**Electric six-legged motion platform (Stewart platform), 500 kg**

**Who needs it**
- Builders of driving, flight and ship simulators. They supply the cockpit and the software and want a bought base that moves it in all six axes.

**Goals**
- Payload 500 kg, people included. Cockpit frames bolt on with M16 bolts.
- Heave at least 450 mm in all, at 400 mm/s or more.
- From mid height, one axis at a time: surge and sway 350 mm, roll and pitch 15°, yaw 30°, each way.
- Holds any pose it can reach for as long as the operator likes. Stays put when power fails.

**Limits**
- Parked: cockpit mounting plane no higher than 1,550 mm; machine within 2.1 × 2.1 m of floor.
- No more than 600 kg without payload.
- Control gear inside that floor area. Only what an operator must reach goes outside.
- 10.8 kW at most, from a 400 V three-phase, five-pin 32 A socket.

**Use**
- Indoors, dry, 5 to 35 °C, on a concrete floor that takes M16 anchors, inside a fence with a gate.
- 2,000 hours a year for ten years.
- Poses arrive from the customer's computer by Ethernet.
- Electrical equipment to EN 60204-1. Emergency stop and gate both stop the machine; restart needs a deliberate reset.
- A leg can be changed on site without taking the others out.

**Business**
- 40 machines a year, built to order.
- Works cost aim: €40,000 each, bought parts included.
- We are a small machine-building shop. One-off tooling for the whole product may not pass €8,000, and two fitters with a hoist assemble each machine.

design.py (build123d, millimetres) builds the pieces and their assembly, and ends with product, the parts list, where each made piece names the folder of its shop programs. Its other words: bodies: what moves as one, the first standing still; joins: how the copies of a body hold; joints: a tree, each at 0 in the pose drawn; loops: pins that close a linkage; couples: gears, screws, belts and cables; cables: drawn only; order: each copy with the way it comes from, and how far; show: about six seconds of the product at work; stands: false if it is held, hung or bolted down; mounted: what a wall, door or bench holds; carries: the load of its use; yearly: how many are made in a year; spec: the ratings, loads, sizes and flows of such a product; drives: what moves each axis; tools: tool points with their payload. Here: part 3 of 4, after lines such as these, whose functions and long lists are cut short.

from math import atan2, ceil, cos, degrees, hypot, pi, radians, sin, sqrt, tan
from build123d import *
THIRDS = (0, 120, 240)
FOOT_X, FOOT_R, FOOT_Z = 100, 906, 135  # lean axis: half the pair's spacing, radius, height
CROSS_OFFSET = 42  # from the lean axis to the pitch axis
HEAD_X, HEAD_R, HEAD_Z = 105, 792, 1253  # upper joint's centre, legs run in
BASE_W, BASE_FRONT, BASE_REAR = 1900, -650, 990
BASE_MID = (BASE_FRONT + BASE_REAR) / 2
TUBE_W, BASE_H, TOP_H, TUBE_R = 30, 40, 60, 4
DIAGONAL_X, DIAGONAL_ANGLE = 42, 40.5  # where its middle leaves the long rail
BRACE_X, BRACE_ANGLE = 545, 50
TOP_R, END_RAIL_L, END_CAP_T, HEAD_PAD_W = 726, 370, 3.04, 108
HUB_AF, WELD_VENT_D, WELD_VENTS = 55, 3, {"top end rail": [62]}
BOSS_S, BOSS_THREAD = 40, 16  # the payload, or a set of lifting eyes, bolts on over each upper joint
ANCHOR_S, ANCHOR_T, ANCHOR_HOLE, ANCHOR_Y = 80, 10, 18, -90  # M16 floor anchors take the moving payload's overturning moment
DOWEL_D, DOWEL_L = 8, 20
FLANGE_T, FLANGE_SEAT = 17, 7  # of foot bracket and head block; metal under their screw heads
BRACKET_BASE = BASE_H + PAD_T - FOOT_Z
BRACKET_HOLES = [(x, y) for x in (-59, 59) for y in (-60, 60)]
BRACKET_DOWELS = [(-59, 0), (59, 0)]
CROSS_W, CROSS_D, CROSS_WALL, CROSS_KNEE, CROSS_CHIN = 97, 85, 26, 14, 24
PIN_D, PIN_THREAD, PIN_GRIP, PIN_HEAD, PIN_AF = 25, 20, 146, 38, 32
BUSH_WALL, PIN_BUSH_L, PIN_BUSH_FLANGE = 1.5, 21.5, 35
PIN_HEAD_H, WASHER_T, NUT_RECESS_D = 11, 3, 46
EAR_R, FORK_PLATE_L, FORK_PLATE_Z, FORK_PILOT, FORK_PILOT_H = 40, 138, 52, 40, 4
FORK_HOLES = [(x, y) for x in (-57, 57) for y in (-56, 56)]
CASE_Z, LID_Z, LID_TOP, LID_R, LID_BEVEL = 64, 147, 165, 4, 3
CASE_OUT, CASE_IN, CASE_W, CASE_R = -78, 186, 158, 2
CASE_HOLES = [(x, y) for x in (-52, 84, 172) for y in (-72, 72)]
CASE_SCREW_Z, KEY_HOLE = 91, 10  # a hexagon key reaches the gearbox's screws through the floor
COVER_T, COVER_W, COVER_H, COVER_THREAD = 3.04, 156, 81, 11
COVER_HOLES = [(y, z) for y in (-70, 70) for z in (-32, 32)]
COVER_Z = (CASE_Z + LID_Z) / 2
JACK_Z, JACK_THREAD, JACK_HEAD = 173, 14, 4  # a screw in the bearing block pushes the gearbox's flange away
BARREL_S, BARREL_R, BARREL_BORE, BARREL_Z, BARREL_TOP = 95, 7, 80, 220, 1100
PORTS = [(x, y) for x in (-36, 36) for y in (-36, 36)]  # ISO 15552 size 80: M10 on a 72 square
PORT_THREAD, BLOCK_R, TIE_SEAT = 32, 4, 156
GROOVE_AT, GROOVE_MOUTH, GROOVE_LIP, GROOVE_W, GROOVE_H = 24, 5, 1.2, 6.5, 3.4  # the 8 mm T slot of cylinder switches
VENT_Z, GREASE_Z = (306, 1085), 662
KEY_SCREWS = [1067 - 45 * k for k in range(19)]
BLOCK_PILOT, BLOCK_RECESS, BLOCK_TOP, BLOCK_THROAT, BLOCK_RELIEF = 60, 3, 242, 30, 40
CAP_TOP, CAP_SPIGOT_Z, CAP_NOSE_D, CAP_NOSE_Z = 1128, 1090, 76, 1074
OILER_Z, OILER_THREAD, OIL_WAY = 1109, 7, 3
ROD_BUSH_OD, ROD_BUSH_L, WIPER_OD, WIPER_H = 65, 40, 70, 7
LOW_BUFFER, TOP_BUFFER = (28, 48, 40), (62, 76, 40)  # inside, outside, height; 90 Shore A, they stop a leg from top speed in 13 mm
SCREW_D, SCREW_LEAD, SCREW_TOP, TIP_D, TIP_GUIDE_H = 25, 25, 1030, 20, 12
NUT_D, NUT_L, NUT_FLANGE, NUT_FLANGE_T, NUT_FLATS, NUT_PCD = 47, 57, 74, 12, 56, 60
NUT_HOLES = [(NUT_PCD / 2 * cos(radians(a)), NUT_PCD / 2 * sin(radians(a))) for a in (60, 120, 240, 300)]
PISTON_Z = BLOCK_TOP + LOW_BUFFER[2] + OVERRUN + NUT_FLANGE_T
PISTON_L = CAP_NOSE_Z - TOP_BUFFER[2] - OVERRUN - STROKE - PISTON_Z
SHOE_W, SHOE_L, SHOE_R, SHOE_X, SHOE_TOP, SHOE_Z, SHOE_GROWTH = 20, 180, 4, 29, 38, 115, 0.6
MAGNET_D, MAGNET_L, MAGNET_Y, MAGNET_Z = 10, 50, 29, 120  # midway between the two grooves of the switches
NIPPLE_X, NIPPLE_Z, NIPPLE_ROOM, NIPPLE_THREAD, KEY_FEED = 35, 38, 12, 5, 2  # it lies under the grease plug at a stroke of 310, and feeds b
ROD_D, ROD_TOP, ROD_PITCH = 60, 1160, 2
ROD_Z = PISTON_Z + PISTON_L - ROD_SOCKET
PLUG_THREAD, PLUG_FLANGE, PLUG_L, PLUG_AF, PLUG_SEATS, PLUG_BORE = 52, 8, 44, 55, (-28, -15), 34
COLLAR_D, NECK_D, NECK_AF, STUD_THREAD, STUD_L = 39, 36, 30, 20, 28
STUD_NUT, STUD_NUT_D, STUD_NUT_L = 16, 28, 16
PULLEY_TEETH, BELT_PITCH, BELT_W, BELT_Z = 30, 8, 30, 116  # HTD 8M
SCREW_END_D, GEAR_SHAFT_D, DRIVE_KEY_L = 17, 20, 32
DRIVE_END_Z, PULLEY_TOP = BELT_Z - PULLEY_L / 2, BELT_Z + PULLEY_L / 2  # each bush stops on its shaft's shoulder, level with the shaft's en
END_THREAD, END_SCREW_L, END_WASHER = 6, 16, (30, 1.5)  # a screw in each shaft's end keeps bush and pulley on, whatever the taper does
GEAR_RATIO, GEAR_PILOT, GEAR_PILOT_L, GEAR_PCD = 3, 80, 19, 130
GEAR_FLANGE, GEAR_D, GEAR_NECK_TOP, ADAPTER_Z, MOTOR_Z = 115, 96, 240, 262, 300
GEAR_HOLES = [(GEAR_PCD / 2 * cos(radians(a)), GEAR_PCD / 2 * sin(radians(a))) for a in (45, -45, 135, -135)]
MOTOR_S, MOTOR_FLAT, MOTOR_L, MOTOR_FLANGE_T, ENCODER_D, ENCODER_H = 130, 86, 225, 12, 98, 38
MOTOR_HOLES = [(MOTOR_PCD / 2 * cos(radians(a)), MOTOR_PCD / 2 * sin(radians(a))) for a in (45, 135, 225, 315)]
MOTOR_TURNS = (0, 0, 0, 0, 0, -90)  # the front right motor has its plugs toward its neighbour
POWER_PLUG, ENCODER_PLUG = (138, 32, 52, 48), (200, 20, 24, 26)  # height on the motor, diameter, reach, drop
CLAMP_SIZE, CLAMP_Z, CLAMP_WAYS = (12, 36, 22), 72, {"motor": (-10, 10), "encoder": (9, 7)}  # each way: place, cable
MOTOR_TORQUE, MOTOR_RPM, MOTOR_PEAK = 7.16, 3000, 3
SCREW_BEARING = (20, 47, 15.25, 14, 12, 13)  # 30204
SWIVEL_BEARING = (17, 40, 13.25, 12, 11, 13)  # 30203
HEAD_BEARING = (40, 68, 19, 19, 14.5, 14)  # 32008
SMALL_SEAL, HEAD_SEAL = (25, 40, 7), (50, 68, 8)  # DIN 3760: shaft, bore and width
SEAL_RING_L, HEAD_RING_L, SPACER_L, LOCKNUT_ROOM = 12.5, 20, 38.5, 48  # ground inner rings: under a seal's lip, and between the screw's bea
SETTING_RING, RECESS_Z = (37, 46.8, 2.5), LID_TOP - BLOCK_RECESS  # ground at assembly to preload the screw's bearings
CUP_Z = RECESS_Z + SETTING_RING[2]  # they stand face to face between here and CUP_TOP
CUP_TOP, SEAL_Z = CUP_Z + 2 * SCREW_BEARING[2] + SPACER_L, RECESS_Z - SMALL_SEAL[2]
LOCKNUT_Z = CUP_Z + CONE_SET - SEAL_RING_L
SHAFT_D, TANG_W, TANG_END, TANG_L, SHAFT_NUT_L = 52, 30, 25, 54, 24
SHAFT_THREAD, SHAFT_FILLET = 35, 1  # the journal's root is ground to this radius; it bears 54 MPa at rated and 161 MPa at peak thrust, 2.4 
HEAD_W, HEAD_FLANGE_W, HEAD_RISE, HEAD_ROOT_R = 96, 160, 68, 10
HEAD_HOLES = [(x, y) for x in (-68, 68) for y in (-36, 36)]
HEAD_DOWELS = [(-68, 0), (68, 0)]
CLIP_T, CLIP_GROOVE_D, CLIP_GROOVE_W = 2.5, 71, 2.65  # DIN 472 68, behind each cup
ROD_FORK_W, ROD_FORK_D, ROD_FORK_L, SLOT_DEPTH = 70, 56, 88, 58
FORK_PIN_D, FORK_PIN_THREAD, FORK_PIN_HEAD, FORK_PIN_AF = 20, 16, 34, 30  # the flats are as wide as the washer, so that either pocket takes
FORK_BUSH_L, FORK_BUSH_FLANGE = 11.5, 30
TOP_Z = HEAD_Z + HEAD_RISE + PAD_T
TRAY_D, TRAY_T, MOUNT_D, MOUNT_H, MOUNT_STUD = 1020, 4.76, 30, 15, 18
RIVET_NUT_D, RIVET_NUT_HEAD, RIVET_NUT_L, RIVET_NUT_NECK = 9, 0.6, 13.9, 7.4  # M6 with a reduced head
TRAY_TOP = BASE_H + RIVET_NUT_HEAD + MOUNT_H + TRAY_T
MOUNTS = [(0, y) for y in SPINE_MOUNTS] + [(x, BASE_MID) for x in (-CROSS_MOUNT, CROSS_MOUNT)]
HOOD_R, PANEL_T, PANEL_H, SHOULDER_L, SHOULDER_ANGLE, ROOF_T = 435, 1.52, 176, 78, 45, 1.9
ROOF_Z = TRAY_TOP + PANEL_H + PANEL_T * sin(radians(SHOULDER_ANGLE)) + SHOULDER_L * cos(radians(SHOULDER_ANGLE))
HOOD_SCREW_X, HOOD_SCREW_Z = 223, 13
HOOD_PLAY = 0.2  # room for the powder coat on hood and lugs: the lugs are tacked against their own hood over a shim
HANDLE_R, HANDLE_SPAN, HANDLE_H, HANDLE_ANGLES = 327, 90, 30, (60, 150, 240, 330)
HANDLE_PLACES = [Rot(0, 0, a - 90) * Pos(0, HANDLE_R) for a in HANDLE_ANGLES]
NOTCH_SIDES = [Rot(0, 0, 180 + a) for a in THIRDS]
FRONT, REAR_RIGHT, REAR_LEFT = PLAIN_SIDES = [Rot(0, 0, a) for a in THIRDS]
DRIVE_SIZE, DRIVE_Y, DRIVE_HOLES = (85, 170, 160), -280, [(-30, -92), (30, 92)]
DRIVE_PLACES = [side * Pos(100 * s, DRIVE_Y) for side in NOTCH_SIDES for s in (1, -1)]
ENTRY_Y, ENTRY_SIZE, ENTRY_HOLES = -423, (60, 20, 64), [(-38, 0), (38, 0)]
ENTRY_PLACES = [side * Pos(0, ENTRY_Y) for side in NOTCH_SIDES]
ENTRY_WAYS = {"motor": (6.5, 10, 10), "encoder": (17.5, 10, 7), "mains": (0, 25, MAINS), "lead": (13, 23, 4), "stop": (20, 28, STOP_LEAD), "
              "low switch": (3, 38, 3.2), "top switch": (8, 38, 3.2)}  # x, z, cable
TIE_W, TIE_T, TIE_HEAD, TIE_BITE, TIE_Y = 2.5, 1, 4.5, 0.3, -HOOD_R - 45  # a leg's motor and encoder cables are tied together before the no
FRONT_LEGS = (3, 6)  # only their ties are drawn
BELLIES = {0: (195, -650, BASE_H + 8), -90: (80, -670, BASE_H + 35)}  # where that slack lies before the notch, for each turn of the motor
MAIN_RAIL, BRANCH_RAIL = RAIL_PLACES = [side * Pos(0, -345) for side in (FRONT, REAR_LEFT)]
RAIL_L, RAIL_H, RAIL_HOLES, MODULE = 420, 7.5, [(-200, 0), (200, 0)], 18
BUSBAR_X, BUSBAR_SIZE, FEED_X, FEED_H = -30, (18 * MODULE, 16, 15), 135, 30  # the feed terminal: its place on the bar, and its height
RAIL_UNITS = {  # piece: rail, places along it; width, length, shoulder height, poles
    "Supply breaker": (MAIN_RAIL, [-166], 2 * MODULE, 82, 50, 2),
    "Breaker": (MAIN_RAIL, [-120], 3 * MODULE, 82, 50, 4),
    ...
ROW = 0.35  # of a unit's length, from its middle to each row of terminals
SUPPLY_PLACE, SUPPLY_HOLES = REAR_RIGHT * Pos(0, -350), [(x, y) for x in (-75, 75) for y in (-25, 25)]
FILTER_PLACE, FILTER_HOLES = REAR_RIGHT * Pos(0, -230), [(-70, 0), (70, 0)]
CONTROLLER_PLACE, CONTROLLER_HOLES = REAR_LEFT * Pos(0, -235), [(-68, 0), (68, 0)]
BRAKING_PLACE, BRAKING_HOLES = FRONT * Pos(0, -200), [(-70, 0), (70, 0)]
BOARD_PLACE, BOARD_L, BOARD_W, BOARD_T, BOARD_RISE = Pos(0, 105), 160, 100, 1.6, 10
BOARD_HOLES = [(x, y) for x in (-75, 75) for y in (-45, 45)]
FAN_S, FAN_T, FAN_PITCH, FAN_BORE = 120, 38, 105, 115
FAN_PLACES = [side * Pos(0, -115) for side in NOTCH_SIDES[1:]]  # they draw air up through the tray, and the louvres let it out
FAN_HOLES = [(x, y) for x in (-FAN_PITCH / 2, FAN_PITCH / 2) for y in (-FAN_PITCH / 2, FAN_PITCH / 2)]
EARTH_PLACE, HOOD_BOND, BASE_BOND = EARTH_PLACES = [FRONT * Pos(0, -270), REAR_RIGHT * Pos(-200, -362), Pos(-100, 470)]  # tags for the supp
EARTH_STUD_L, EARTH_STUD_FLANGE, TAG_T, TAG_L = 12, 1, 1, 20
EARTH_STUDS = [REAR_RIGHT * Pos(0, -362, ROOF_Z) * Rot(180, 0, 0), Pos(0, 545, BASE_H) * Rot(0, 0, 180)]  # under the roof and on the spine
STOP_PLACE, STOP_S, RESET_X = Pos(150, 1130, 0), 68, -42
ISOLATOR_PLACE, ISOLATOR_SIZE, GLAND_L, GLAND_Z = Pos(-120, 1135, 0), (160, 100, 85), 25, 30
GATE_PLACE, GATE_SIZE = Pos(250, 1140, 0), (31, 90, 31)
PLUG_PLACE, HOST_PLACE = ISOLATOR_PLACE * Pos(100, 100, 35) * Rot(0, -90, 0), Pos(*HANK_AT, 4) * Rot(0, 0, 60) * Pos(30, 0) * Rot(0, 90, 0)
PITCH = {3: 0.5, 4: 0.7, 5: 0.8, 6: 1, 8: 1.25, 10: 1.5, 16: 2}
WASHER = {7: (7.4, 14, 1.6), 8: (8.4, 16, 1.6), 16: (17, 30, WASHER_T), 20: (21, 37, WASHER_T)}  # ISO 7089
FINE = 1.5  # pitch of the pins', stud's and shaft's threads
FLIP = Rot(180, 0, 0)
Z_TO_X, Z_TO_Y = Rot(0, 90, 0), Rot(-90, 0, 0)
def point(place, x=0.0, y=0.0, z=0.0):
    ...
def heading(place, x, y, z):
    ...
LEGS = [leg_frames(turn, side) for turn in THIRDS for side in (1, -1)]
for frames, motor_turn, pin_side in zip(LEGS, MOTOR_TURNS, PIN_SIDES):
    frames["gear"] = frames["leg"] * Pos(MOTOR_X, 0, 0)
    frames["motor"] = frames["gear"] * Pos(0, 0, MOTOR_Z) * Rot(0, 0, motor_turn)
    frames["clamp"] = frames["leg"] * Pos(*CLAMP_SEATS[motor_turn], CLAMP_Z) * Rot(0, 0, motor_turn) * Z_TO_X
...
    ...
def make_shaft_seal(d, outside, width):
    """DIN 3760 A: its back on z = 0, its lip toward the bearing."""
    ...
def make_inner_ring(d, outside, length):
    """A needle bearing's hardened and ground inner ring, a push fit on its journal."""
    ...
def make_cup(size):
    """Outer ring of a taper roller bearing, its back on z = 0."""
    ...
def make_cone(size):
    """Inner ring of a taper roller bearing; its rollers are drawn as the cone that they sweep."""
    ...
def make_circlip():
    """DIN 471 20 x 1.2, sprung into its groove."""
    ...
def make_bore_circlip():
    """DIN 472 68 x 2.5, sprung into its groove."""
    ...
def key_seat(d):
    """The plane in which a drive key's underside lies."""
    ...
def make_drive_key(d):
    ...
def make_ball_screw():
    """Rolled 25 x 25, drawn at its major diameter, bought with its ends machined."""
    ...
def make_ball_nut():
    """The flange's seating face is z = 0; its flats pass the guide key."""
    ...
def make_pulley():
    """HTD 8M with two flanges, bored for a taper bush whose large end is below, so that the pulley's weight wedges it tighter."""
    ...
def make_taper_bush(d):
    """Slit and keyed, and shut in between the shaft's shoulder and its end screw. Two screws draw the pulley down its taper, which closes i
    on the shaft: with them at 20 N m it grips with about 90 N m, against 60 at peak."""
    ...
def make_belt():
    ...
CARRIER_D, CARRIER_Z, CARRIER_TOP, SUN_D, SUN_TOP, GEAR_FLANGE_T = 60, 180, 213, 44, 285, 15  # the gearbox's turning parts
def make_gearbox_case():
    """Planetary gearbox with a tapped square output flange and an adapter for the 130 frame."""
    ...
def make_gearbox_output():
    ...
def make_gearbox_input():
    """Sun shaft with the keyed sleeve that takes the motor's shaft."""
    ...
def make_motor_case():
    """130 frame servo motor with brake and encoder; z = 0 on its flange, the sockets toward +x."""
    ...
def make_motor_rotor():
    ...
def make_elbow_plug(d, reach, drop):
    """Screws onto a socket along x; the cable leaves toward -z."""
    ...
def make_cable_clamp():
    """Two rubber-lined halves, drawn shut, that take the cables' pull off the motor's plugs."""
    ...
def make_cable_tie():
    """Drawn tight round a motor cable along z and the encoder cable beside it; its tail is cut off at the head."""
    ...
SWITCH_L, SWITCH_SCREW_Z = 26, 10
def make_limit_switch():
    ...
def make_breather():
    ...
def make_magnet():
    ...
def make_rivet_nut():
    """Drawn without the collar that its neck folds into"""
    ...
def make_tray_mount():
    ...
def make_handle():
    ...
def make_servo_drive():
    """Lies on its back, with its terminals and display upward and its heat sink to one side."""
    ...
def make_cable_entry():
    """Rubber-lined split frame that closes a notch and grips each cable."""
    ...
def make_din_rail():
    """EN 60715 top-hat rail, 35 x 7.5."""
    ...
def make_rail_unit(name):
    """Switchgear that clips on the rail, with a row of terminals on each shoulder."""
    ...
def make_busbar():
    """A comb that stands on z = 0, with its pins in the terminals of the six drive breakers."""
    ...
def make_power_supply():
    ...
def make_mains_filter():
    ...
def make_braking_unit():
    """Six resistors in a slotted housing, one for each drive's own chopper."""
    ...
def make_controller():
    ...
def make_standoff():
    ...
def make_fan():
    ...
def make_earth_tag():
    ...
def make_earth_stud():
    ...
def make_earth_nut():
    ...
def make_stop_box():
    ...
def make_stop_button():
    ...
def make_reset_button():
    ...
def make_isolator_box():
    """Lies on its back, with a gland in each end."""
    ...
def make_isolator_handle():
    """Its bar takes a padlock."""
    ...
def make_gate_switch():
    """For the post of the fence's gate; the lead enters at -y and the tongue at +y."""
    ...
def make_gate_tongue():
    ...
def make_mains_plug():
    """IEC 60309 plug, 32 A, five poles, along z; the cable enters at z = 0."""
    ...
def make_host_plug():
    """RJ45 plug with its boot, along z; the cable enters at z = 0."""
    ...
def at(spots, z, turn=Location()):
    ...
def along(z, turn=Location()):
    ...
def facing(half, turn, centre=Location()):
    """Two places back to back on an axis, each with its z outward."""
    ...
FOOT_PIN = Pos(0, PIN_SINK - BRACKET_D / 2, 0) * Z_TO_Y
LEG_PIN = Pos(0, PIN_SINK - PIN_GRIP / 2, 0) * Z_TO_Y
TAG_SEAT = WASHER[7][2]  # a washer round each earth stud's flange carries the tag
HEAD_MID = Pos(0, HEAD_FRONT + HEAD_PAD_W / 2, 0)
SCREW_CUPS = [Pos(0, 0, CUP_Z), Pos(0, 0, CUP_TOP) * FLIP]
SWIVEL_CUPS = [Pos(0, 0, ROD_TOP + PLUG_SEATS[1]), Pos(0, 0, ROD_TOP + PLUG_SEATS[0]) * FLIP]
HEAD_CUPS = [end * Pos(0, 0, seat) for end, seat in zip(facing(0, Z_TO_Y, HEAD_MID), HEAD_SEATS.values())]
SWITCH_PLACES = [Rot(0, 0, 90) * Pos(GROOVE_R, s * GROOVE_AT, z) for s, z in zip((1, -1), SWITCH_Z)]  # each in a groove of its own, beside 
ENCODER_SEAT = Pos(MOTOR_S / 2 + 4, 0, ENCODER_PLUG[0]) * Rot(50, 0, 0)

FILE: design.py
TO_MINUS_X, TO_MINUS_Y = Rot(0, -90, 0), Rot(90, 0, 0)

# piece: body, frame of the leg, places in that frame
IN_LEG = {
    "Foot bracket": ("base", "foot", [Location()]),
    "Bracket dowel": ("base", "foot", at(BRACKET_DOWELS, BRACKET_BASE - DOWEL_L / 2)),
    "Bracket screw": ("base", "foot", at(BRACKET_HOLES, BRACKET_BASE + FLANGE_SEAT)),
    "Lean pin": ("base", "foot", [FOOT_PIN]),
    "Lean washer": ("base", "foot", [FOOT_PIN * Pos(0, 0, PIN_SHOULDER)]),
    "Lean nut": ("base", "foot", [FOOT_PIN * Pos(0, 0, PIN_SHOULDER + WASHER_T)]),
    "Cross block": ("cross", "cross", [Location()]),
    "Cross bush": ("cross", "cross", facing(CROSS_D / 2, Z_TO_Y) + facing(CROSS_W / 2, Z_TO_X, Pos(0, 0, CROSS_OFFSET))),
    "Pitch pin": ("cylinder", "leg", [LEG_PIN]),
    "Pitch washer": ("cylinder", "leg", [LEG_PIN * Pos(0, 0, PIN_SHOULDER)]),
    "Pitch nut": ("cylinder", "leg", [LEG_PIN * Pos(0, 0, PIN_SHOULDER + WASHER_T)]),
    "Foot fork": ("cylinder", "leg", [Location()]),
    "Foot screw": ("cylinder", "leg", at(FORK_HOLES, FORK_PLATE_Z, FLIP)),
    "Belt case": ("cylinder", "leg", [Location()]),
    "Case screw": ("cylinder", "leg", at(CASE_HOLES, CASE_SCREW_Z, FLIP)),
    "Window cover": ("cylinder", "leg", [Pos(CASE_OUT, 0, COVER_Z) * TO_MINUS_X]),
    "Cover screw": ("cylinder", "leg", [Pos(CASE_OUT - COVER_T, y, COVER_Z + z) * TO_MINUS_X for y, z in COVER_HOLES]),
    "Case lid": ("cylinder", "leg", [Location()]),
    "Tie screw": ("cylinder", "leg", at(PORTS, TIE_SEAT, FLIP)),
    "Bearing block": ("cylinder", "leg", [Location()]),
    "Screw bearing cup": ("cylinder", "leg", SCREW_CUPS),
    "Setting ring": ("cylinder", "leg", along(RECESS_Z)),
    "Screw seal": ("cylinder", "leg", along(SEAL_Z)),
    "Jack screw": ("cylinder", "gear", [Pos(-GEAR_FLANGE / 2 - JACK_HEAD, 0, JACK_Z) * Z_TO_X]),
    "Low buffer": ("cylinder", "leg", along(BLOCK_TOP)),
    "Barrel": ("cylinder", "leg", [Location()]),
    "Guide key": ("cylinder", "leg", [Location()]),
    "Key screw": ("cylinder", "leg", [Pos(BARREL_S / 2 - 0.02, 0, z) * Z_TO_X for z in KEY_SCREWS]),
    "Breather": ("cylinder", "leg", [place for z in VENT_Z for place in facing(BARREL_S / 2, Z_TO_Y, Pos(0, 0, z))]),
    "Grease plug": ("cylinder", "leg", [Pos(-BARREL_S / 2, 0, GREASE_Z) * TO_MINUS_X]),
    "Limit switch": ("cylinder", "leg", SWITCH_PLACES),
    "Switch screw": ("cylinder", "leg", [place * Pos(4 - GROOVE_H / 2, 0, SWITCH_SCREW_Z) * Z_TO_X for place in SWITCH_PLACES]),
    "Front cap": ("cylinder", "leg", [Location()]),
    "Cap screw": ("cylinder", "leg", at(PORTS, CAP_SEAT)),
    "Rod bush": ("cylinder", "leg", along(CAP_NOSE_Z)),
    "Oiler": ("cylinder", "leg", [Pos(BARREL_S / 2, 0, OILER_Z) * Z_TO_X]),
    "Wiper": ("cylinder", "leg", along(CAP_TOP - WIPER_H)),
    "Top buffer": ("cylinder", "leg", along(CAP_NOSE_Z - TOP_BUFFER[2])),
    "Belt": ("cylinder", "leg", along(BELT_Z)),
    "Gearbox case": ("cylinder", "gear", [Location()]),
    "Gearbox screw": ("cylinder", "gear", at(GEAR_HOLES, LIP_Z, FLIP)),
    "Motor case": ("cylinder", "motor", [Location()]),
    "Motor screw": ("cylinder", "motor", at(MOTOR_HOLES, MOTOR_FLANGE_T)),
    "Power plug": ("cylinder", "motor", [Pos(MOTOR_S / 2 + 4, 0, POWER_PLUG[0])]),
    "Encoder plug": ("cylinder", "motor", [ENCODER_SEAT]),
    "Cable clamp": ("cylinder", "clamp", [Location()]),
    "Clamp screw": ("cylinder", "clamp", along(CLAMP_SIZE[2])),
    "Motor rotor": ("rotor", "motor", [Location()]),
    "Gearbox input": ("rotor", "motor", along(-MOTOR_Z)),
    "Gearbox output": ("output", "gear", [Location()]),
    "Output key": ("output", "gear", [key_seat(GEAR_SHAFT_D).location]),
    "Output pulley": ("output", "gear", [Location()]),
    "Output taper bush": ("output", "gear", [Location()]),
    "Output end screw": ("output", "gear", along(DRIVE_END_Z, FLIP)),
    "Ball screw": ("screw", "leg", [Location()]),
    "Screw bearing cone": ("screw", "leg", SCREW_CUPS),
    "Bearing spacer": ("screw", "leg", along(CUP_Z + SCREW_BEARING[2])),
    "Screw seal ring": ("screw", "leg", along(LOCKNUT_Z)),
    "Screw locknut": ("screw", "leg", along(LOCKNUT_Z, FLIP)),
    "Screw key": ("screw", "leg", [key_seat(SCREW_END_D).location]),
    "Screw pulley": ("screw", "leg", [Location()]),
    "Screw taper bush": ("screw", "leg", [Location()]),
    "Screw end screw": ("screw", "leg", along(DRIVE_END_Z, FLIP)),
    "Tip guide": ("screw", "leg", along(SCREW_TOP)),
    "Tip circlip": ("screw", "leg", along(SCREW_TOP + TIP_GUIDE_H)),
    "Ball nut": ("rod", "leg", along(PISTON_Z)),
    "Nut screw": ("rod", "leg", at(NUT_HOLES, PISTON_Z - NUT_FLANGE_T, FLIP)),
    "Piston": ("rod", "leg", along(PISTON_Z)),
    "Wear ring": ("rod", "leg", along(PISTON_Z)),
    "Guide shoe": ("rod", "leg", [Pos(SHOE_X, 0, PISTON_Z + SHOE_Z) * Z_TO_X]),
    "Magnet": ("rod", "leg", [Pos(0, MAGNET_Y, PISTON_Z + MAGNET_Z - MAGNET_L / 2)]),
    "Nut nipple": ("rod", "leg", [Pos(-NIPPLE_X, 0, PISTON_Z + NIPPLE_Z) * TO_MINUS_X]),
    "Rod": ("rod", "leg", along(ROD_Z)),
    "Rod plug": ("rod", "leg", along(ROD_TOP)),
    "Swivel bearing cup": ("rod", "leg", SWIVEL_CUPS),
    "Swivel seal": ("rod", "leg", along(ROD_TOP + PLUG_FLANGE, FLIP)),
    "Swivel bearing cone": ("fork", "leg", SWIVEL_CUPS),
    "Swivel stud": ("fork", "leg", along(ROD_TOP)),

    "Swivel nut": ("fork", "leg", along(ROD_TOP + STUD_NUT_Z, FLIP)),
    "Rod fork": ("fork", "fork", [Location()]),
    "Fork pin": ("fork", "pin", [Location()]),
    "Fork washer": ("fork", "pin", along(FORK_PIN_SHOULDER)),
    "Fork nut": ("fork", "pin", along(FORK_PIN_SHOULDER + WASHER_T)),
    "Head shaft": ("shaft", "shaft", [Z_TO_Y]),
    "Fork bush": ("shaft", "shaft", facing(TANG_W / 2, Z_TO_X)),
    "Head bearing cone": ("shaft", "shaft", HEAD_CUPS),
    "Head seal ring": ("shaft", "shaft", [Pos(0, SHAFT_NUT_Y - HEAD_RING_L, 0) * Z_TO_Y]),
    "Shaft nut": ("shaft", "shaft", [Pos(0, SHAFT_NUT_Y, 0) * Z_TO_Y]),
    "Head bearing cup": ("platform", "head", HEAD_CUPS),
    "Head circlip": ("platform", "head", [cup * Pos(0, 0, -CLIP_T) for cup in HEAD_CUPS]),
    "Head seal": ("platform", "head", [end * FLIP for end in facing(HEAD_PAD_W / 2, Z_TO_Y, HEAD_MID)]),
    "Head block": ("platform", "head", [HEAD_MID]),
    "Head dowel": ("platform", "head", [HEAD_MID * place for place in at(HEAD_DOWELS, HEAD_RISE - DOWEL_L / 2)]),
    "Head screw": ("platform", "head", [HEAD_MID * place for place in at(HEAD_HOLES, HEAD_RISE - FLANGE_SEAT, FLIP)]),
}

BASE_CENTRE, TOP_CENTRE, ON_TRAY = Pos(0, BASE_MID, BASE_H / 2), Pos(0, 0, TOP_Z + TOP_H / 2), Pos(0, 0, TRAY_TOP)
BASE_HALF = (BASE_REAR - BASE_FRONT) / 2
TURNS = [Rot(0, 0, a) for a in THIRDS]
HALVES = [Location(), Rot(0, 0, 180)]


def quarters(name, x, angle):
    """Four slanted tubes, one in each quarter of the base; two lie upside down."""
    place = Pos(x, TUBE_W - BASE_HALF) * Rot(0, 0, angle) * Pos(TUBES[name][1] / 2, 0)
    return [BASE_CENTRE * turn * place for turn in (Location(), Rot(0, 180, 0), Rot(0, 0, 180), FLIP)]


def on_tray(places, holes=((0, 0),), z=0.0, turn=Location()):
    return [ON_TRAY * place * spot for place in places for spot in at(holes, z, turn)]


def slack(n, way, aside=0.0):
    """Where a cable of leg n lies loose in a bow, so that the leg can swing to its limits."""
    (x, z, _), (u, v, w) = ENTRY_WAYS[way], BELLIES[MOTOR_TURNS[n - 1]]
    return NOTCH_SIDES[(n - 1) // 2] * Pos(LEGS[n - 1]["side"] * (u + x) + aside, v, w + z / 3)


def ties(n):
    (x, z, _), s = ENTRY_WAYS["motor"], LEGS[n - 1]["side"]
    return [place * Rot(0, 0, 90 - 90 * s) * TO_MINUS_Y for place in (ON_TRAY * NOTCH_SIDES[(n - 1) // 2] * Pos(s * x, TIE_Y, z), slack(n, "motor"))]


PANEL_PLACE = Pos(0, PANEL_T - HOOD_R, TRAY_TOP) * TO_MINUS_Y
ANCHOR_X = BASE_INSIDE - ANCHOR_S / 2
ANCHORS = [(s * x, y) for x, y in ((ANCHOR_X, BASE_FRONT + TUBE_W + ANCHOR_S / 2), (ANCHOR_X, ANCHOR_Y), (FOOT_X, BASE_REAR + ANCHOR_S / 2)) for s in (1, -1)]  # two by each foot pad
IN_TOP = {
    "Top end rail": [TOP_CENTRE * turn * Pos(0, TUBE_W / 2 - TOP_R) for turn in TURNS],
    "End cap": [TOP_CENTRE * turn * Pos(0, TUBE_W / 2 - TOP_R) * place for turn in TURNS for place in facing(END_RAIL_L / 2 - END_CAP_T, Z_TO_X)],
    "Top side rail": [TOP_CENTRE * turn * Rot(0, 0, 60) * Pos(0, -SIDE_RAIL_R) for turn in TURNS],
    "Top spoke": [TOP_CENTRE * turn * Rot(0, 0, -90) * Pos((TOP_R - TUBE_W + HUB_AF / 2) / 2, 0) for turn in TURNS],
    "Hub": along(TOP_Z),
    "Head pad": [turn * Pos(0, HEAD_PAD_W / 2 - TOP_R, TOP_Z) * FLIP for turn in TURNS],
    "Deck boss": [turn * Pos(s * HEAD_X, TUBE_W + BOSS_S / 2 - TOP_R, TOP_Z) for turn in TURNS for s in (-1, 1)],
}
IN_BASE = {
    "Long rail": [BASE_CENTRE * half * Pos(0, TUBE_W / 2 - BASE_HALF) for half in HALVES],
    "Side rail": [BASE_CENTRE * half * Rot(0, 0, 90) * Pos(0, (TUBE_W - BASE_W) / 2) for half in HALVES],
    "Spine": [BASE_CENTRE * Rot(0, 0, 90)],
    "Cross rail": [BASE_CENTRE * half * Pos((BASE_INSIDE + TUBE_W / 2) / 2, 0) for half in HALVES],
    "Diagonal": quarters("diagonal", DIAGONAL_X, DIAGONAL_ANGLE),
    "Corner brace": quarters("corner brace", BRACE_X, BRACE_ANGLE),
    "Foot pad": [side * Pos(0, -FOOT_R, BASE_H) for side in NOTCH_SIDES],
    "Anchor plate": at(ANCHORS, 0),
    "Rivet nut": at(MOUNTS, BASE_H),
    "Tray mount": at(MOUNTS, BASE_H + RIVET_NUT_HEAD),
    "Tray": along(TRAY_TOP - TRAY_T),
    "Tray screw": at(MOUNTS, TRAY_TOP),
    "Hood lug": on_tray(PLAIN_SIDES, [(s * HOOD_SCREW_X, PANEL_T + HOOD_PLAY - HOOD_R) for s in (-1, 1)]),
    "Roof post": [ON_TRAY],
    "Post screw": [Pos(0, 0, TRAY_TOP - TRAY_T) * FLIP, Pos(0, 0, ROOF_Z + ROOF_T)],
    "Plain panel": [side * PANEL_PLACE for side in PLAIN_SIDES],
    "Notched panel": [side * PANEL_PLACE for side in NOTCH_SIDES],
    "Roof": along(ROOF_Z),
    "Hood screw": [side * PANEL_PLACE * Pos(s * HOOD_SCREW_X, HOOD_SCREW_Z, PANEL_T) for side in PLAIN_SIDES for s in (-1, 1)],
    "Handle": [Pos(0, 0, ROOF_Z + ROOF_T) * place for place in HANDLE_PLACES],
    "Handle screw": at(ROOF_HOLES[:-1], ROOF_Z, FLIP),
    "Servo drive": on_tray(DRIVE_PLACES),
    "Cable entry": on_tray(ENTRY_PLACES),
    "Cable tie": [place for n in FRONT_LEGS for place in ties(n)],
    "Mains filter": on_tray([FILTER_PLACE]),
    "Motion controller": on_tray([CONTROLLER_PLACE]),
    "Braking unit": on_tray([BRAKING_PLACE]),
    "Unit screw": on_tray(DRIVE_PLACES, DRIVE_HOLES, 3) + on_tray(ENTRY_PLACES, ENTRY_HOLES, 3) + on_tray([FILTER_PLACE], FILTER_HOLES, 3) + on_tray([CONTROLLER_PLACE], CONTROLLER_HOLES, 3)
    + on_tray([BRAKING_PLACE], BRAKING_HOLES, 3) + on_tray(RAIL_PLACES, RAIL_HOLES, 1) + on_tray(EARTH_PLACES, z=TAG_T),
    "Earth stud": EARTH_STUDS,
    "Earth washer": EARTH_STUDS,
    "Earth tag": on_tray(EARTH_PLACES) + [stud * Pos(0, 0, TAG_SEAT) for stud in EARTH_STUDS],
    "Earth nut": [stud * Pos(0, 0, TAG_SEAT + TAG_T) for stud in EARTH_STUDS],
    "DIN rail": on_tray(RAIL_PLACES),
    **{name: on_tray([rail], [(x, 0) for x in spots]) for name, (rail, spots, *_) in RAIL_UNITS.items()},
    "Busbar": on_tray([BRANCH_RAIL], [(BUSBAR_X, -ROW * RAIL_UNITS["Drive breaker"][3])], RAIL_UNITS["Drive breaker"][4]),
    "Power supply": on_tray([SUPPLY_PLACE]),
    "Supply screw": on_tray([SUPPLY_PLACE], SUPPLY_HOLES, -TRAY_T, FLIP),
    "Standoff": on_tray([BOARD_PLACE], BOARD_HOLES),
    "Brake board": on_tray([BOARD_PLACE], z=BOARD_RISE),
    "Board screw": on_tray([BOARD_PLACE], BOARD_HOLES, BOARD_RISE + BOARD_T),
    "Fan": on_tray(FAN_PLACES),
    "Fan screw": on_tray(FAN_PLACES, FAN_HOLES, FAN_T),
    "Isolator box": [ISOLATOR_PLACE],
    "Isolator handle": [ISOLATOR_PLACE],
    "Gate switch": [GATE_PLACE],
    "Gate tongue": [GATE_PLACE],
    "Stop box": [STOP_PLACE],
    "Stop button": [STOP_PLACE],
    "Reset button": [STOP_PLACE * Pos(RESET_X, 0)],
    "Mains plug": [PLUG_PLACE],
    "Host plug": [HOST_PLACE],
}
PLACES = IN_BASE | IN_TOP | {name: [leg[frame] * place for leg in LEGS for place in places] for name, (_, frame, places) in IN_LEG.items()}


def copies(name, piece):
    return [place * piece for place in PLACES[name]]


if __name__ == "__main__":
    assembly = Compound(children=[
        *copies("Long rail", make_long_rail()),  # Long rail
        *copies("Side rail", make_side_rail()),  # Side rail
        *copies("Spine", make_spine()),  # Spine
        *copies("Cross rail", make_cross_rail()),  # Cross rail
        *copies("Diagonal", make_diagonal()),  # Diagonal
        *copies("Corner brace", make_corner_brace()),  # Corner brace
        *copies("Foot pad", make_foot_pad()),  # Foot pad
        *copies("Anchor plate", make_anchor_plate()),  # Anchor plate
        *copies("Rivet nut", make_rivet_nut()),  # Rivet nut
        *copies("Tray mount", make_tray_mount()),  # Tray mount
        *copies("Tray", make_tray()),  # Tray
        *copies("Tray screw", make_button_screw(6, 12)),  # Tray screw
        *copies("Hood lug", make_hood_lug()),  # Hood lug
        *copies("Roof post", make_roof_post()),  # Roof post
        *copies("Post screw", make_button_screw(6, 16)),  # Post screw
        *copies("Plain panel", make_plain_panel()),  # Plain panel
        *copies("Notched panel", make_notched_panel()),  # Notched panel
        *copies("Roof", make_roof()),  # Roof
        *copies("Hood screw", make_button_screw(5, 8)),  # Hood screw
        *copies("Handle", make_handle()),  # Handle
        *copies("Handle screw", make_button_screw(6, 10)),  # Handle screw
        *copies("Servo drive", make_servo_drive()),  # Servo drive
        *copies("Cable entry", make_cable_entry()),  # Cable entry
        *copies("Cable tie", make_cable_tie()),  # Cable tie
        *copies("Mains filter", make_mains_filter()),  # Mains filter
        *copies("Motion controller", make_controller()),  # Motion controller
        *copies("Braking unit", make_braking_unit()),  # Braking unit
        *copies("Unit screw", make_cap_screw(5, 8)),  # Unit screw
        *copies("Earth stud", make_earth_stud()),  # Earth stud
        *copies("Earth washer", make_washer(7)),  # Earth washer
        *copies("Earth tag", make_earth_tag()),  # Earth tag
        *copies("Earth nut", make_earth_nut()),  # Earth nut
        *copies("DIN rail", make_din_rail()),  # DIN rail
        *copies("Supply breaker", make_rail_unit("Supply breaker")),  # Supply breaker
        *copies("Breaker", make_rail_unit("Breaker")),  # Breaker
        *copies("Contactor", make_rail_unit("Contactor")),  # Contactor
        *copies("Safety relay", make_rail_unit("Safety relay")),  # Safety relay
        *copies("Fuse unit", make_rail_unit("Fuse unit")),  # Fuse unit
        *copies("Drive breaker", make_rail_unit("Drive breaker")),  # Drive breaker
        *copies("Terminal block", make_rail_unit("Terminal block")),  # Terminal block
        *copies("Busbar", make_busbar()),  # Busbar
        *copies("Power supply", make_power_supply()),  # Power supply
        *copies("Supply screw", make_cap_screw(4, 8)),  # Supply screw
        *copies("Standoff", make_standoff()),  # Standoff
        *copies("Brake board", make_brake_board()),  # Brake board
        *copies("Board screw", make_cap_screw(3, 6)),  # Board screw
        *copies("Fan", make_fan()),  # Fan
        *copies("Fan screw", make_cap_screw(4, 45)),  # Fan screw
        *copies("Isolator box", make_isolator_box()),  # Isolator box
        *copies("Isolator handle", make_isolator_handle()),  # Isolator handle
        *copies("Gate switch", make_gate_switch()),  # Gate switch
        *copies("Gate tongue", make_gate_tongue()),  # Gate tongue
        *copies("Stop box", make_stop_box()),  # Stop box
        *copies("Stop button", make_stop_button()),  # Stop button
        *copies("Reset button", make_reset_button()),  # Reset button
        *copies("Mains plug", make_mains_plug()),  # Mains plug
        *copies("Host plug", make_host_plug()),  # Host plug
        *copies("Top end rail", make_top_end_rail()),  # Top end rail
        *copies("End cap", make_end_cap()),  # End cap
        *copies("Top side rail", make_top_side_rail()),  # Top side rail
        *copies("Top spoke", make_top_spoke()),  # Top spoke
        *copies("Hub", make_hub()),  # Hub
        *copies("Head pad", make_head_pad()),  # Head pad
        *copies("Deck boss", make_deck_boss()),  # Deck boss
        *copies("Foot bracket", make_foot_bracket()),  # Foot bracket
        *copies("Bracket dowel", make_dowel()),  # Bracket dowel
        *copies("Bracket screw", make_cap_screw(10, 25)),  # Bracket screw
        *copies("Lean pin", make_joint_pin()),  # Lean pin
        *copies("Lean washer", make_washer(PIN_THREAD)),  # Lean washer
        *copies("Lean nut", make_thin_nut(PIN_THREAD)),  # Lean nut
        *copies("Cross block", make_cross_block()),  # Cross block
        *copies("Cross bush", make_flanged_bush(PIN_D, PIN_BUSH_L, PIN_BUSH_FLANGE)),  # Cross bush
        *copies("Pitch pin", make_joint_pin()),  # Pitch pin
        *copies("Pitch washer", make_washer(PIN_THREAD)),  # Pitch washer
        *copies("Pitch nut", make_thin_nut(PIN_THREAD)),  # Pitch nut
        *copies("Foot fork", make_foot_fork()),  # Foot fork
        *copies("Foot screw", make_cap_screw(10, 25)),  # Foot screw
        *copies("Belt case", make_belt_case()),  # Belt case
        *copies("Case screw", make_cap_screw(6, 70)),  # Case screw
        *copies("Window cover", make_window_cover()),  # Window cover
        *copies("Cover screw", make_button_screw(5, 12)),  # Cover screw
        *copies("Case lid", make_case_lid()),  # Case lid
        *copies("Tie screw", make_cap_screw(10, 90)),  # Tie screw
        *copies("Bearing block", make_bearing_block()),  # Bearing block
        *copies("Screw bearing cup", make_cup(SCREW_BEARING)),  # Screw bearing cup
        *copies("Setting ring", make_setting_ring()),  # Setting ring
        *copies("Screw seal", make_shaft_seal(*SMALL_SEAL)),  # Screw seal
        *copies("Jack screw", make_jack_screw()),  # Jack screw
        *copies("Low buffer", make_low_buffer()),  # Low buffer
        *copies("Barrel", make_barrel()),  # Barrel
        *copies("Guide key", make_guide_key()),  # Guide key
        *copies("Key screw", make_countersunk_screw(4, 12)),  # Key screw
        *copies("Breather", make_breather()),  # Breather
        *copies("Grease plug", make_button_screw(8, 6)),  # Grease plug
        *copies("Limit switch", make_limit_switch()),  # Limit switch
        *copies("Switch screw", make_set_screw(3, 4)),  # Switch screw
        *copies("Front cap", make_front_cap()),  # Front cap
        *copies("Cap screw", make_cap_screw(10, 40)),  # Cap screw
        *copies("Rod bush", make_rod_bush()),  # Rod bush
        *copies("Oiler", make_oiler(8, 14, 4)),  # Oiler
        *copies("Wiper", make_wiper()),  # Wiper
        *copies("Top buffer", make_top_buffer()),  # Top buffer
        *copies("Belt", make_belt()),  # Belt
        *copies("Gearbox case", make_gearbox_case()),  # Gearbox case
        *copies("Gearbox screw", make_washer_screw(8, 35, *WASHER[8][1:])),  # Gearbox screw
        *copies("Motor case", make_motor_case()),  # Motor case
        *copies("Motor screw", make_cap_screw(8, 25)),  # Motor screw
        *copies("Power plug", make_elbow_plug(*POWER_PLUG[1:])),  # Power plug
        *copies("Encoder plug", make_elbow_plug(*ENCODER_PLUG[1:])),  # Encoder plug
        *copies("Cable clamp", make_cable_clamp()),  # Cable clamp
        *copies("Clamp screw", make_cap_screw(5, 30)),  # Clamp screw
        *copies("Motor rotor", make_motor_rotor()),  # Motor rotor
        *copies("Gearbox input", make_gearbox_input()),  # Gearbox input
        *copies("Gearbox output", make_gearbox_output()),  # Gearbox output
        *copies("Output key", make_drive_key(GEAR_SHAFT_D)),  # Output key
        *copies("Output pulley", make_pulley()),  # Output pulley
        *copies("Output taper bush", make_taper_bush(GEAR_SHAFT_D)),  # Output taper bush
        *copies("Output end screw", make_washer_screw(END_THREAD, END_SCREW_L, *END_WASHER)),  # Output end screw
        *copies("Ball screw", make_ball_screw()),  # Ball screw
        *copies("Screw bearing cone", make_cone(SCREW_BEARING)),  # Screw bearing cone
        *copies("Bearing spacer", make_inner_ring(SCREW_BEARING[0], SMALL_SEAL[0], SPACER_L)),  # Bearing spacer
        *copies("Screw seal ring", make_inner_ring(SCREW_BEARING[0], SMALL_SEAL[0], SEAL_RING_L)),  # Screw seal ring
        *copies("Screw locknut", make_locknut(SCREW_BEARING[0], 32, 6)),  # Screw locknut
        *copies("Screw key", make_drive_key(SCREW_END_D)),  # Screw key
        *copies("Screw pulley", make_pulley()),  # Screw pulley
        *copies("Screw taper bush", make_taper_bush(SCREW_END_D)),  # Screw taper bush
        *copies("Screw end screw", make_washer_screw(END_THREAD, END_SCREW_L, *END_WASHER)),  # Screw end screw
        *copies("Tip guide", make_tip_guide()),  # Tip guide
        *copies("Tip circlip", make_circlip()),  # Tip circlip
        *copies("Ball nut", make_ball_nut()),  # Ball nut
        *copies("Nut screw", make_cap_screw(6, 25)),  # Nut screw
        *copies("Piston", make_piston()),  # Piston
        *copies("Wear ring", make_wear_ring()),  # Wear ring
        *copies("Guide shoe", make_guide_shoe()),  # Guide shoe
        *copies("Magnet", make_magnet()),  # Magnet
        *copies("Nut nipple", make_oiler(6, 7, 3)),  # Nut nipple
        *copies("Rod", make_rod()),  # Rod
        *copies("Rod plug", make_rod_plug()),  # Rod plug
        *copies("Swivel bearing cup", make_cup(SWIVEL_BEARING)),  # Swivel bearing cup
        *copies("Swivel seal", make_shaft_seal(*SMALL_SEAL)),  # Swivel seal
        *copies("Swivel bearing cone", make_cone(SWIVEL_BEARING)),  # Swivel bearing cone
        *copies("Swivel stud", make_swivel_stud()),  # Swivel stud
        *copies("Swivel nut", make_locknut(STUD_NUT, STUD_NUT_D, STUD_NUT_L)),  # Swivel nut
        *copies("Rod fork", make_rod_fork()),  # Rod fork
        *copies("Fork pin", make_fork_pin()),  # Fork pin
        *copies("Fork washer", make_washer(FORK_PIN_THREAD)),  # Fork washer
        *copies("Fork nut", make_thin_nut(FORK_PIN_THREAD)),  # Fork nut
        *copies("Head shaft", make_head_shaft()),  # Head shaft
        *copies("Fork bush", make_flanged_bush(FORK_PIN_D, FORK_BUSH_L, FORK_BUSH_FLANGE)),  # Fork bush
        *copies("Head bearing cone", make_cone(HEAD_BEARING)),  # Head bearing cone
        *copies("Head seal ring", make_inner_ring(HEAD_BEARING[0], HEAD_SEAL[0], HEAD_RING_L)),  # Head seal ring
        *copies("Shaft nut", make_locknut(SHAFT_THREAD, SHAFT_D, SHAFT_NUT_L)),  # Shaft nut
        *copies("Head bearing cup", make_cup(HEAD_BEARING)),  # Head bearing cup
        *copies("Head circlip", make_bore_circlip()),  # Head circlip
        *copies("Head seal", make_shaft_seal(*HEAD_SEAL)),  # Head seal
        *copies("Head block", make_head_block()),  # Head block
        *copies("Head dowel", make_dowel()),  # Head dowel
        *copies("Head screw", make_cap_screw(10, 25)),  # Head screw
    ])


# ================================================================ the product
def every(*names):
    return [f"{name}-{k + 1}" for name in names for k in range(len(PLACES[name]))]


def of(n, *names):
    """The copies of those pieces in leg n."""
    return [f"{name}-{(n - 1) * len(IN_LEG[name][2]) + k + 1}" for name in names for k in range(len(IN_LEG[name][2]))]


def made(name, material, finish, **more):
    return {name: {"folder": name.lower().replace(" ", "_"), "material": material, "finish": finish, **more}}


def bought(name, what, finish, material=None, grams=None, **more):
    return {name: {"bought": what, "finish": finish, **({"material": material, "grams": grams} if material else {}), **more}}


def thread(male, d, start, end, pitch=None):
    return {"male": male, "d": d, "pitch": pitch or PITCH[d], "from": list(start), "to": list(end)}


def axial(male, d, z0, z1, pitch=None, spots=((0, 0),)):
    return [thread(male, d, (x, y, z0), (x, y, z1), pitch) for x, y in spots]


def bearing(name, what, cup, cone):
    return bought(f"{name} cup", what, "ground steel", "bearing steel 100Cr6", cup) | bought(f"{name} cone", what, "ground steel", "bearing steel 100Cr6", cone)


GREY, BLACK, STEEL, DARK, PLATED = "#c9cdd1 paint", "black anodised", "bright steel", "blackened steel", "zinc steel"
S235, S355, ALU, ALLOY, POM = "mild steel S235", "structural steel S355", "aluminium 6061-T6", "alloy steel 42CrMo4", "acetal (POM)"
MOTOR = "AC servo motor 130 frame, 400 V 1.5 kW, 7.16 N m, 3000 rpm max, with 24 V 16 N m brake and 23-bit absolute encoder"
GEARBOX = "planetary gearbox 3:1, 115 flange with four M8, with adapter for a 130 frame motor"
BALL_SCREW = "ball screw and nut 25 x 25, thread 798 long, ends machined, oil hole in the nut's body, 16.6 kN"
STOP = "emergency stop pendant with two NC contacts and a reset button, 24 V"
ISOLATOR = "enclosed main switch-disconnector, 4 poles 400 V 40 A, IP65, red and yellow handle for a padlock, two M25 glands"
GATE = "guard interlock switch with tongue, two positively opening NC contacts, 24 V"
BUSH_METAL = "mild steel strip with sintered bronze and PTFE lining"
PULLEY = "timing pulley HTD 8M, 30 teeth, 30 mm belt, two flanges, with keyed taper bush 1615 and its screws, bore {}"
END_HOLE = axial(False, END_THREAD, DRIVE_END_Z, DRIVE_END_Z + END_SCREW_L)  # DIN 332 tapped centre hole

pieces = {}
for name in ("Long rail", "Side rail", "Spine", "Cross rail", "Diagonal", "Corner brace", "Foot pad", "Anchor plate", "End cap", "Hub", "Head pad", "Deck boss", "Tray", "Hood lug"):
    pieces |= made(name, S235, GREY)
for name in ("Top end rail", "Top side rail", "Top spoke"):
    pieces |= made(name, S355, GREY)
for name in ("Plain panel", "Notched panel", "Roof"):
    pieces |= made(name, "steel DC01", "#b9bbbd paint")
for name in ("Foot bracket", "Cross block", "Foot fork", "Belt case", "Case lid", "Bearing block", "Front cap", "Head block"):
    pieces |= made(name, ALU, BLACK)
for name in ("Lean pin", "Pitch pin"):
    pieces |= made(name, ALLOY, STEEL, folder="joint_pin")
for name in ("Wear ring", "Guide shoe", "Tip guide"):
    pieces |= made(name, POM, "white plastic")
for name in ("Low buffer", "Top buffer"):
    pieces |= made(name, "rubber NBR", "black rubber")
for name, size, finish in (
    ("Bracket screw", "ISO4762 M10x25", DARK), ("Head screw", "ISO4762 M10x25", DARK), ("Foot screw", "ISO4762 M10x25", DARK), ("Tie screw", "ISO4762 M10x90", DARK),
    ("Cap screw", "ISO4762 M10x40", DARK), ("Jack screw", "ISO4017 M6x20", DARK), ("Motor screw", "ISO4762 M8x25", DARK), ("Case screw", "ISO4762 M6x70", DARK),
    ("Nut screw", "ISO4762 M6x25", DARK), ("Cover screw", "ISO7380 M5x12", PLATED), ("Key screw", "ISO10642 M4x12", DARK), ("Grease plug", "ISO7380 M8x6", DARK),
    ("Switch screw", "ISO4026 M3x4", DARK), ("Bracket dowel", "ISO2338 8x20", STEEL), ("Head dowel", "ISO2338 8x20", STEEL),
    ("Lean washer", "ISO7089 M20", PLATED), ("Pitch washer", "ISO7089 M20", PLATED), ("Fork washer", "ISO7089 M16", DARK), ("Lean nut", "ISO4035 M20x1.5", PLATED),
    ("Pitch nut", "ISO4035 M20x1.5", PLATED), ("Fork nut", "ISO4035 M16x1.5", DARK), ("Clamp screw", "ISO4762 M5x30", DARK), ("Magnet", "MAGNET 10x50", "nickel"),
    ("Tray screw", "ISO7380 M6x12", DARK), ("Post screw", "ISO7380 M6x16", DARK), ("Handle screw", "ISO7380 M6x10", DARK), ("Hood screw", "ISO7380 M5x8", DARK),
    ("Unit screw", "ISO4762 M5x8", PLATED), ("Supply screw", "ISO4762 M4x8", PLATED), ("Fan screw", "ISO4762 M4x45", PLATED), ("Board screw", "ISO4762 M3x6", PLATED),
):
    pieces |= bought(name, size, finish)

for entry in (
    made("Window cover", "aluminium 5052-H32", BLACK),
    made("Barrel", "aluminium 6063-T6", "anodised aluminium"),
    made("Guide key", "steel C45", STEEL),
    made("Piston", ALU, "aluminium", threads=axial(False, ROD_D, PISTON_L, SOCKET_Z + 4, ROD_PITCH)),
    made("Rod", "steel C45", "chrome", threads=axial(True, ROD_D, 0, ROD_THREAD, ROD_PITCH) + axial(False, PLUG_THREAD, ROD_L, ROD_L - ROD_TAP, ROD_PITCH)),
    made("Rod plug", "steel C45", PLATED, threads=axial(True, PLUG_THREAD, -24, -5, ROD_PITCH)),
    made("Swivel stud", ALLOY, DARK, threads=axial(True, STUD_THREAD, STUD_TOP, NECK_TOP + 3, FINE) + axial(True, STUD_NUT, STUD_END, STUD_NUT_Z - 1, FINE)),
    made("Rod fork", "aluminium 7075-T6", BLACK, threads=axial(False, STUD_THREAD, -ROD_FORK_L, -SLOT_DEPTH, FINE)),
    made("Fork pin", ALLOY, STEEL),
    made("Head shaft", ALLOY, PLATED),
    made("Roof post", ALU, "aluminium"),
    made("Brake board", "FR4", "green"),
    bearing("Screw bearing", "taper roller bearing 30204, 20 x 47 x 15.25", 40, 80),
    bearing("Swivel bearing", "taper roller bearing 30203, 17 x 40 x 13.25", 25, 50),
    bearing("Head bearing", "taper roller bearing 32008, 40 x 68 x 19", 89, 181),
    bought("Cross bush", "flanged composite bush 25 x 28 x 21.5, flange 35", "tin-plated steel", BUSH_METAL, 24),
    bought("Fork bush", "flanged composite bush 20 x 23 x 11.5, flange 30", "tin-plated steel", BUSH_METAL, 12),
    bought("Rod bush", "wrapped composite bush 60 x 65 x 40, with oil hole", "tin-plated steel", BUSH_METAL, 147),
    bought("Oiler", "flush grease nipple M8, 14 across flats", "copper", "brass", 7, threads=axial(True, 8, 0, -NIPPLE_THREAD)),
    bought("Nut nipple", "flush grease nipple M6, 7 across flats", "brass", "brass", 1.6, threads=axial(True, 6, 0, -NIPPLE_THREAD)),
    bought("Gearbox screw", "socket cap screw M8 x 35, class 10.9, with captive washer", DARK, "steel", 21, threads=axial(True, 8, WASHER[8][2] - 35, -5)),
    *(bought(name, "shaft seal DIN 3760 A 25 x 40 x 7", "black rubber", "rubber NBR", 7) for name in ("Screw seal", "Swivel seal")),
    bought("Head seal", "shaft seal DIN 3760 A 50 x 68 x 8", "black rubber", "rubber NBR", 17),
    bought("Bearing spacer", "ground inner ring IR 20 x 25 x 38.5", "ground steel", "bearing steel 100Cr6", 53),
    bought("Screw seal ring", "ground inner ring IR 20 x 25 x 12.5", "ground steel", "bearing steel 100Cr6", 17),
    bought("Head seal ring", "ground inner ring IR 40 x 50 x 20", "ground steel", "bearing steel 100Cr6", 110),
    bought("Wiper", "rod wiper seal 60 x 70 x 7/10, metal cased", "black rubber", "rubber NBR", 22),
    bought("Setting ring", "supporting ring DIN 988 S 37 x 47 x 2.5", STEEL, "spring steel", 13),
    bought("Swivel nut", "precision bearing locknut M16x1.5, 28 x 16, with locking screws", DARK, "steel", 48, threads=axial(False, STUD_NUT, 0, STUD_NUT_L, FINE)),
    bought("Screw locknut", "self-locking bearing locknut M20x1, 32 x 6", DARK, "steel", 19, threads=axial(False, 20, 0, 6, 1)),
    bought("Shaft nut", "precision bearing locknut M35x1.5, 52 x 24, with locking screws", DARK, "steel", 210, threads=axial(False, SHAFT_THREAD, 0, SHAFT_NUT_L, FINE)),
    bought("Tip circlip", "shaft circlip DIN 471 20 x 1.2, groove 19 x 1.3", DARK, "spring steel", 1.3),
    bought("Head circlip", "bore circlip DIN 472 68 x 2.5, groove 71 x 2.65", DARK, "spring steel", 19, flexible=True),
    bought("Screw key", "parallel key DIN6885 A 5 x 5 x 32, steel C45", STEEL, "steel C45", 6.1),
    bought("Output key", "parallel key DIN6885 A 6 x 6 x 32, steel C45", STEEL, "steel C45", 8.7),
    bought("Ball screw", BALL_SCREW, STEEL, "bearing steel", 3300, threads=axial(True, SCREW_D, CUP_TOP, SCREW_TOP, SCREW_LEAD) + axial(True, 20, PULLEY_TOP, LOCKNUT_Z + 1, 1) + END_HOLE),
    bought("Ball nut", BALL_SCREW, "grey steel", "bearing steel", 658, threads=axial(False, SCREW_D, -NUT_FLANGE_T, NUT_L - NUT_FLANGE_T, SCREW_LEAD)),
    *(bought(f"{shaft} pulley", PULLEY.format(d), DARK, "steel C45", 500) | bought(f"{shaft} taper bush", PULLEY.format(d), "grey steel", "cast iron", grams)
      for shaft, d, grams in (("Screw", SCREW_END_D, 560), ("Output", GEAR_SHAFT_D, 540))),
    *(bought(f"{shaft} end screw", "socket cap screw M6 x 16, class 10.9, with captive washer 30 x 1.5", DARK, "steel", 14, threads=axial(True, END_THREAD, END_WASHER[1] - END_SCREW_L, 0)) for shaft in ("Screw", "Output")),
    bought("Belt", "high-power timing belt round-tooth 8 mm, 30 wide, endless, 480 long, 60 teeth, 1800 N working pull", "black rubber", "rubber", 80, flexible=True),
    bought("Gearbox case", GEARBOX, "black paint", "aluminium and steel", 3100, threads=axial(False, 8, MOTOR_Z, MOTOR_Z - 18, spots=MOTOR_HOLES) + axial(False, 8, LID_TOP, LID_TOP + GEAR_FLANGE_T, spots=GEAR_HOLES)),
    bought("Gearbox output", GEARBOX, STEEL, "steel", 850, threads=END_HOLE),
    bought("Gearbox input", GEARBOX, STEEL, "steel", 450),
    bought("Motor case", MOTOR, "black paint", "aluminium, steel and copper", 6400),
    bought("Motor rotor", MOTOR, STEEL, "steel", 2200),
    bought("Power plug", "keyed elbow motor plug, 7 poles, 500 V 23 A", "black paint", "zinc", 120),
    bought("Encoder plug", "keyed elbow encoder plug, 10 poles", "black paint", "zinc", 45),
    bought("Cable clamp", "rubber-lined twin cable clamp for 10 and 7 mm cables, one M5", "black plastic", "PA6", 9),
    bought("Limit switch", "two-wire reed cylinder switch for an 8 mm T slot, normally closed, opens at 3.4 mT, 24 V", "black plastic", "PA6", 3, threads=[thread(False, 3, (GROOVE_H / 2 + GROOVE_LIP, 0, SWITCH_SCREW_Z), (0.1 - GROOVE_H / 2, 0, SWITCH_SCREW_Z))]),
    bought("Breather", "sintered bronze breather plug M5, slotted head", "copper", "bronze", 1.4, threads=axial(True, 5, 0, -5)),
    bought("Rivet nut", "blind rivet nut M6, reduced head, sheet 0.5-3, steel", PLATED, "steel", 3.4, threads=axial(False, 6, -RIVET_NUT_NECK, -RIVET_NUT_L)),
    bought("Tray mount", "rubber buffer mount 30 x 15 M6, stud and tapped hole", "black rubber", "rubber on steel plates", 32, threads=axial(True, 6, 0, -MOUNT_STUD) + axial(False, 6, MOUNT_H, MOUNT_H - 9)),
    bought("Handle", "bow handle, 90 between M6 bushes", "black plastic", "PA6-GF30", 35, threads=axial(False, 6, 0, 12, spots=[(-HANDLE_SPAN / 2, 0), (HANDLE_SPAN / 2, 0)])),
    bought("Servo drive", "servo drive 3 x 400 V 1.5 kW, 5.4 A rated, 16 A peak, EtherCAT, with fan, brake chopper, 24 V logic supply, brake and ready contacts, limit inputs and safe torque off", "light grey plastic", "aluminium and PC-ABS V0", 1800),
    bought("Cable entry", "split cable entry frame with strain-relief grommets", "black plastic", "PA6", 85),
    bought("Cable tie", "cable tie 2.5 x 100, nylon, 80 N", "white plastic", "PA66", 0.3, flexible=True),
    bought("Mains filter", "mains filter 3 x 400 V 36 A", PLATED, "steel", 1000),
    bought("Braking unit", "braking resistor unit, six separate 100 ohm elements, each 200 W rated and 5.6 kW peak, with thermal switch and a fan for 24 V, 0.25 A", PLATED, "steel and aluminium", 2600),
    bought("Motion controller", "six-axis EtherCAT motion controller, 24 V 8 W, Ethernet and digital inputs", "dark grey paint", "aluminium", 450),
    bought("Earth tag", "ring terminal M5 for the earth wires", "tin", "copper", 2),
    bought("Earth stud", "weld stud M5 x 12, ISO 13918 PT, steel 4.8, copper plated", "copper", S235, 1.6, threads=axial(True, 5, 2, EARTH_STUD_L)),
    bought("Earth washer", "plain washer M7, 7.4 x 14 x 1.6, zinc plated", PLATED, "steel", 1.4),
    bought("Earth nut", "serrated flange nut M5, class 8, zinc plated, DIN 6923", PLATED, "steel", 2.1, threads=axial(False, 5, 0, 5)),
    bought("DIN rail", "top-hat rail EN 60715 35 x 7.5, 420 long", PLATED, "steel", 140),
    bought("Breaker", "circuit breaker 3 poles and neutral, 400 V C32, with rail clip", "light grey plastic", "PA6 V0", 330),
    bought("Drive breaker", "circuit breaker 3 poles, 400 V C10, with rail clip", "light grey plastic", "PA6 V0", 310),
    bought("Supply breaker", "circuit breaker 1 pole and neutral, 230 V C10, with rail clip", "light grey plastic", "PA6 V0", 200),
    bought("Busbar", "insulated three-phase pin busbar, 18 pins, 10 mm2, 400 V 63 A, with feed terminal", "grey plastic", "copper in PC-ABS V0", 150),
    bought("Fuse unit", "four-channel electronic fuse 24 V with 0 V terminals, set to 6, 6, 2 and 2 A, with rail clip", "grey plastic", "PA6 V0", 130),
    bought("Contactor", "contactor 3 poles 400 V 40 A, coil 24 V 5 W, with mirror contact, an auxiliary contact for 24 V 10 A DC-13, and rail clip", "dark grey plastic", "PA6 V0", 480),
    bought("Safety relay", "two-channel safety relay 24 V 3 W, 6 contacts 6 A, inputs for stop button and guard switch, monitored reset, with rail clip", "yellow plastic", "PA6 V0", 330),
    bought("Terminal block", "earth terminal block 8 poles 6 mm2, with rail clip", "green plastic", "PA6 V0", 130),
    bought("Power supply", "enclosed power supply 24 V 350 W, 14.6 A, 215 x 115 x 30", "aluminium", "aluminium", 760, threads=axial(False, 4, 0, 4, spots=SUPPLY_HOLES)),
    bought("Standoff", "brass board pillar M3, 10 high, with stud", "brass", "brass", 2.2, threads=axial(True, 3, 0, -6) + axial(False, 3, BOARD_RISE, BOARD_RISE - 6)),
    bought("Fan", "axial fan 120 x 120 x 38, 24 V 14 W, 280 m3/h", "black plastic", "PBT-GF30", 290),
    bought("Isolator box", ISOLATOR, "light grey plastic", "PC V0", 520),
    bought("Isolator handle", ISOLATOR, "red plastic", "PA6", 30),
    bought("Gate switch", GATE, "red plastic", "PA6-GF30", 90),
    bought("Gate tongue", GATE, STEEL, "stainless steel", 15),
    bought("Stop box", STOP, "yellow plastic", "ABS", 125),
    bought("Stop button", STOP, "red plastic", "PA6", 14),
    bought("Reset button", STOP, "blue plastic", "PA6", 5),
    bought("Mains plug", "plug IEC 60309, 3P + N + PE, 400 V 32 A", "black plastic", "PA6", 260),
    bought("Host plug", "Ethernet plug RJ45 with boot", "light grey plastic", "PC", 3),
):
    pieces |= entry

# Thrust at the rod: motor, gearbox 96%, belt 97%, ball screw 90%. It is rated up to 2000 rpm; the speed is the top speed
THRUST = round(MOTOR_TORQUE * GEAR_RATIO * 0.96 * 0.97 * 0.9 * 2 * pi / (SCREW_LEAD / 1000), -2)
SPEED = round(MOTOR_RPM / 60 / GEAR_RATIO * SCREW_LEAD)
PAYLOAD = 500

bodies = {"base": every(*IN_BASE), "platform": every(*IN_TOP)}
joints, loops, couples, drives, joins = [], [], [], [], []


def joint(name, kind, on, moves, place, axis, **more):
    joints.append({"name": name, "type": kind, "on": on, "moves": moves, "at": point(place), "axis": heading(place, *axis), **more})


def join(how, many, one):
    joins.extend([a, b, how] for a in many for b in one)
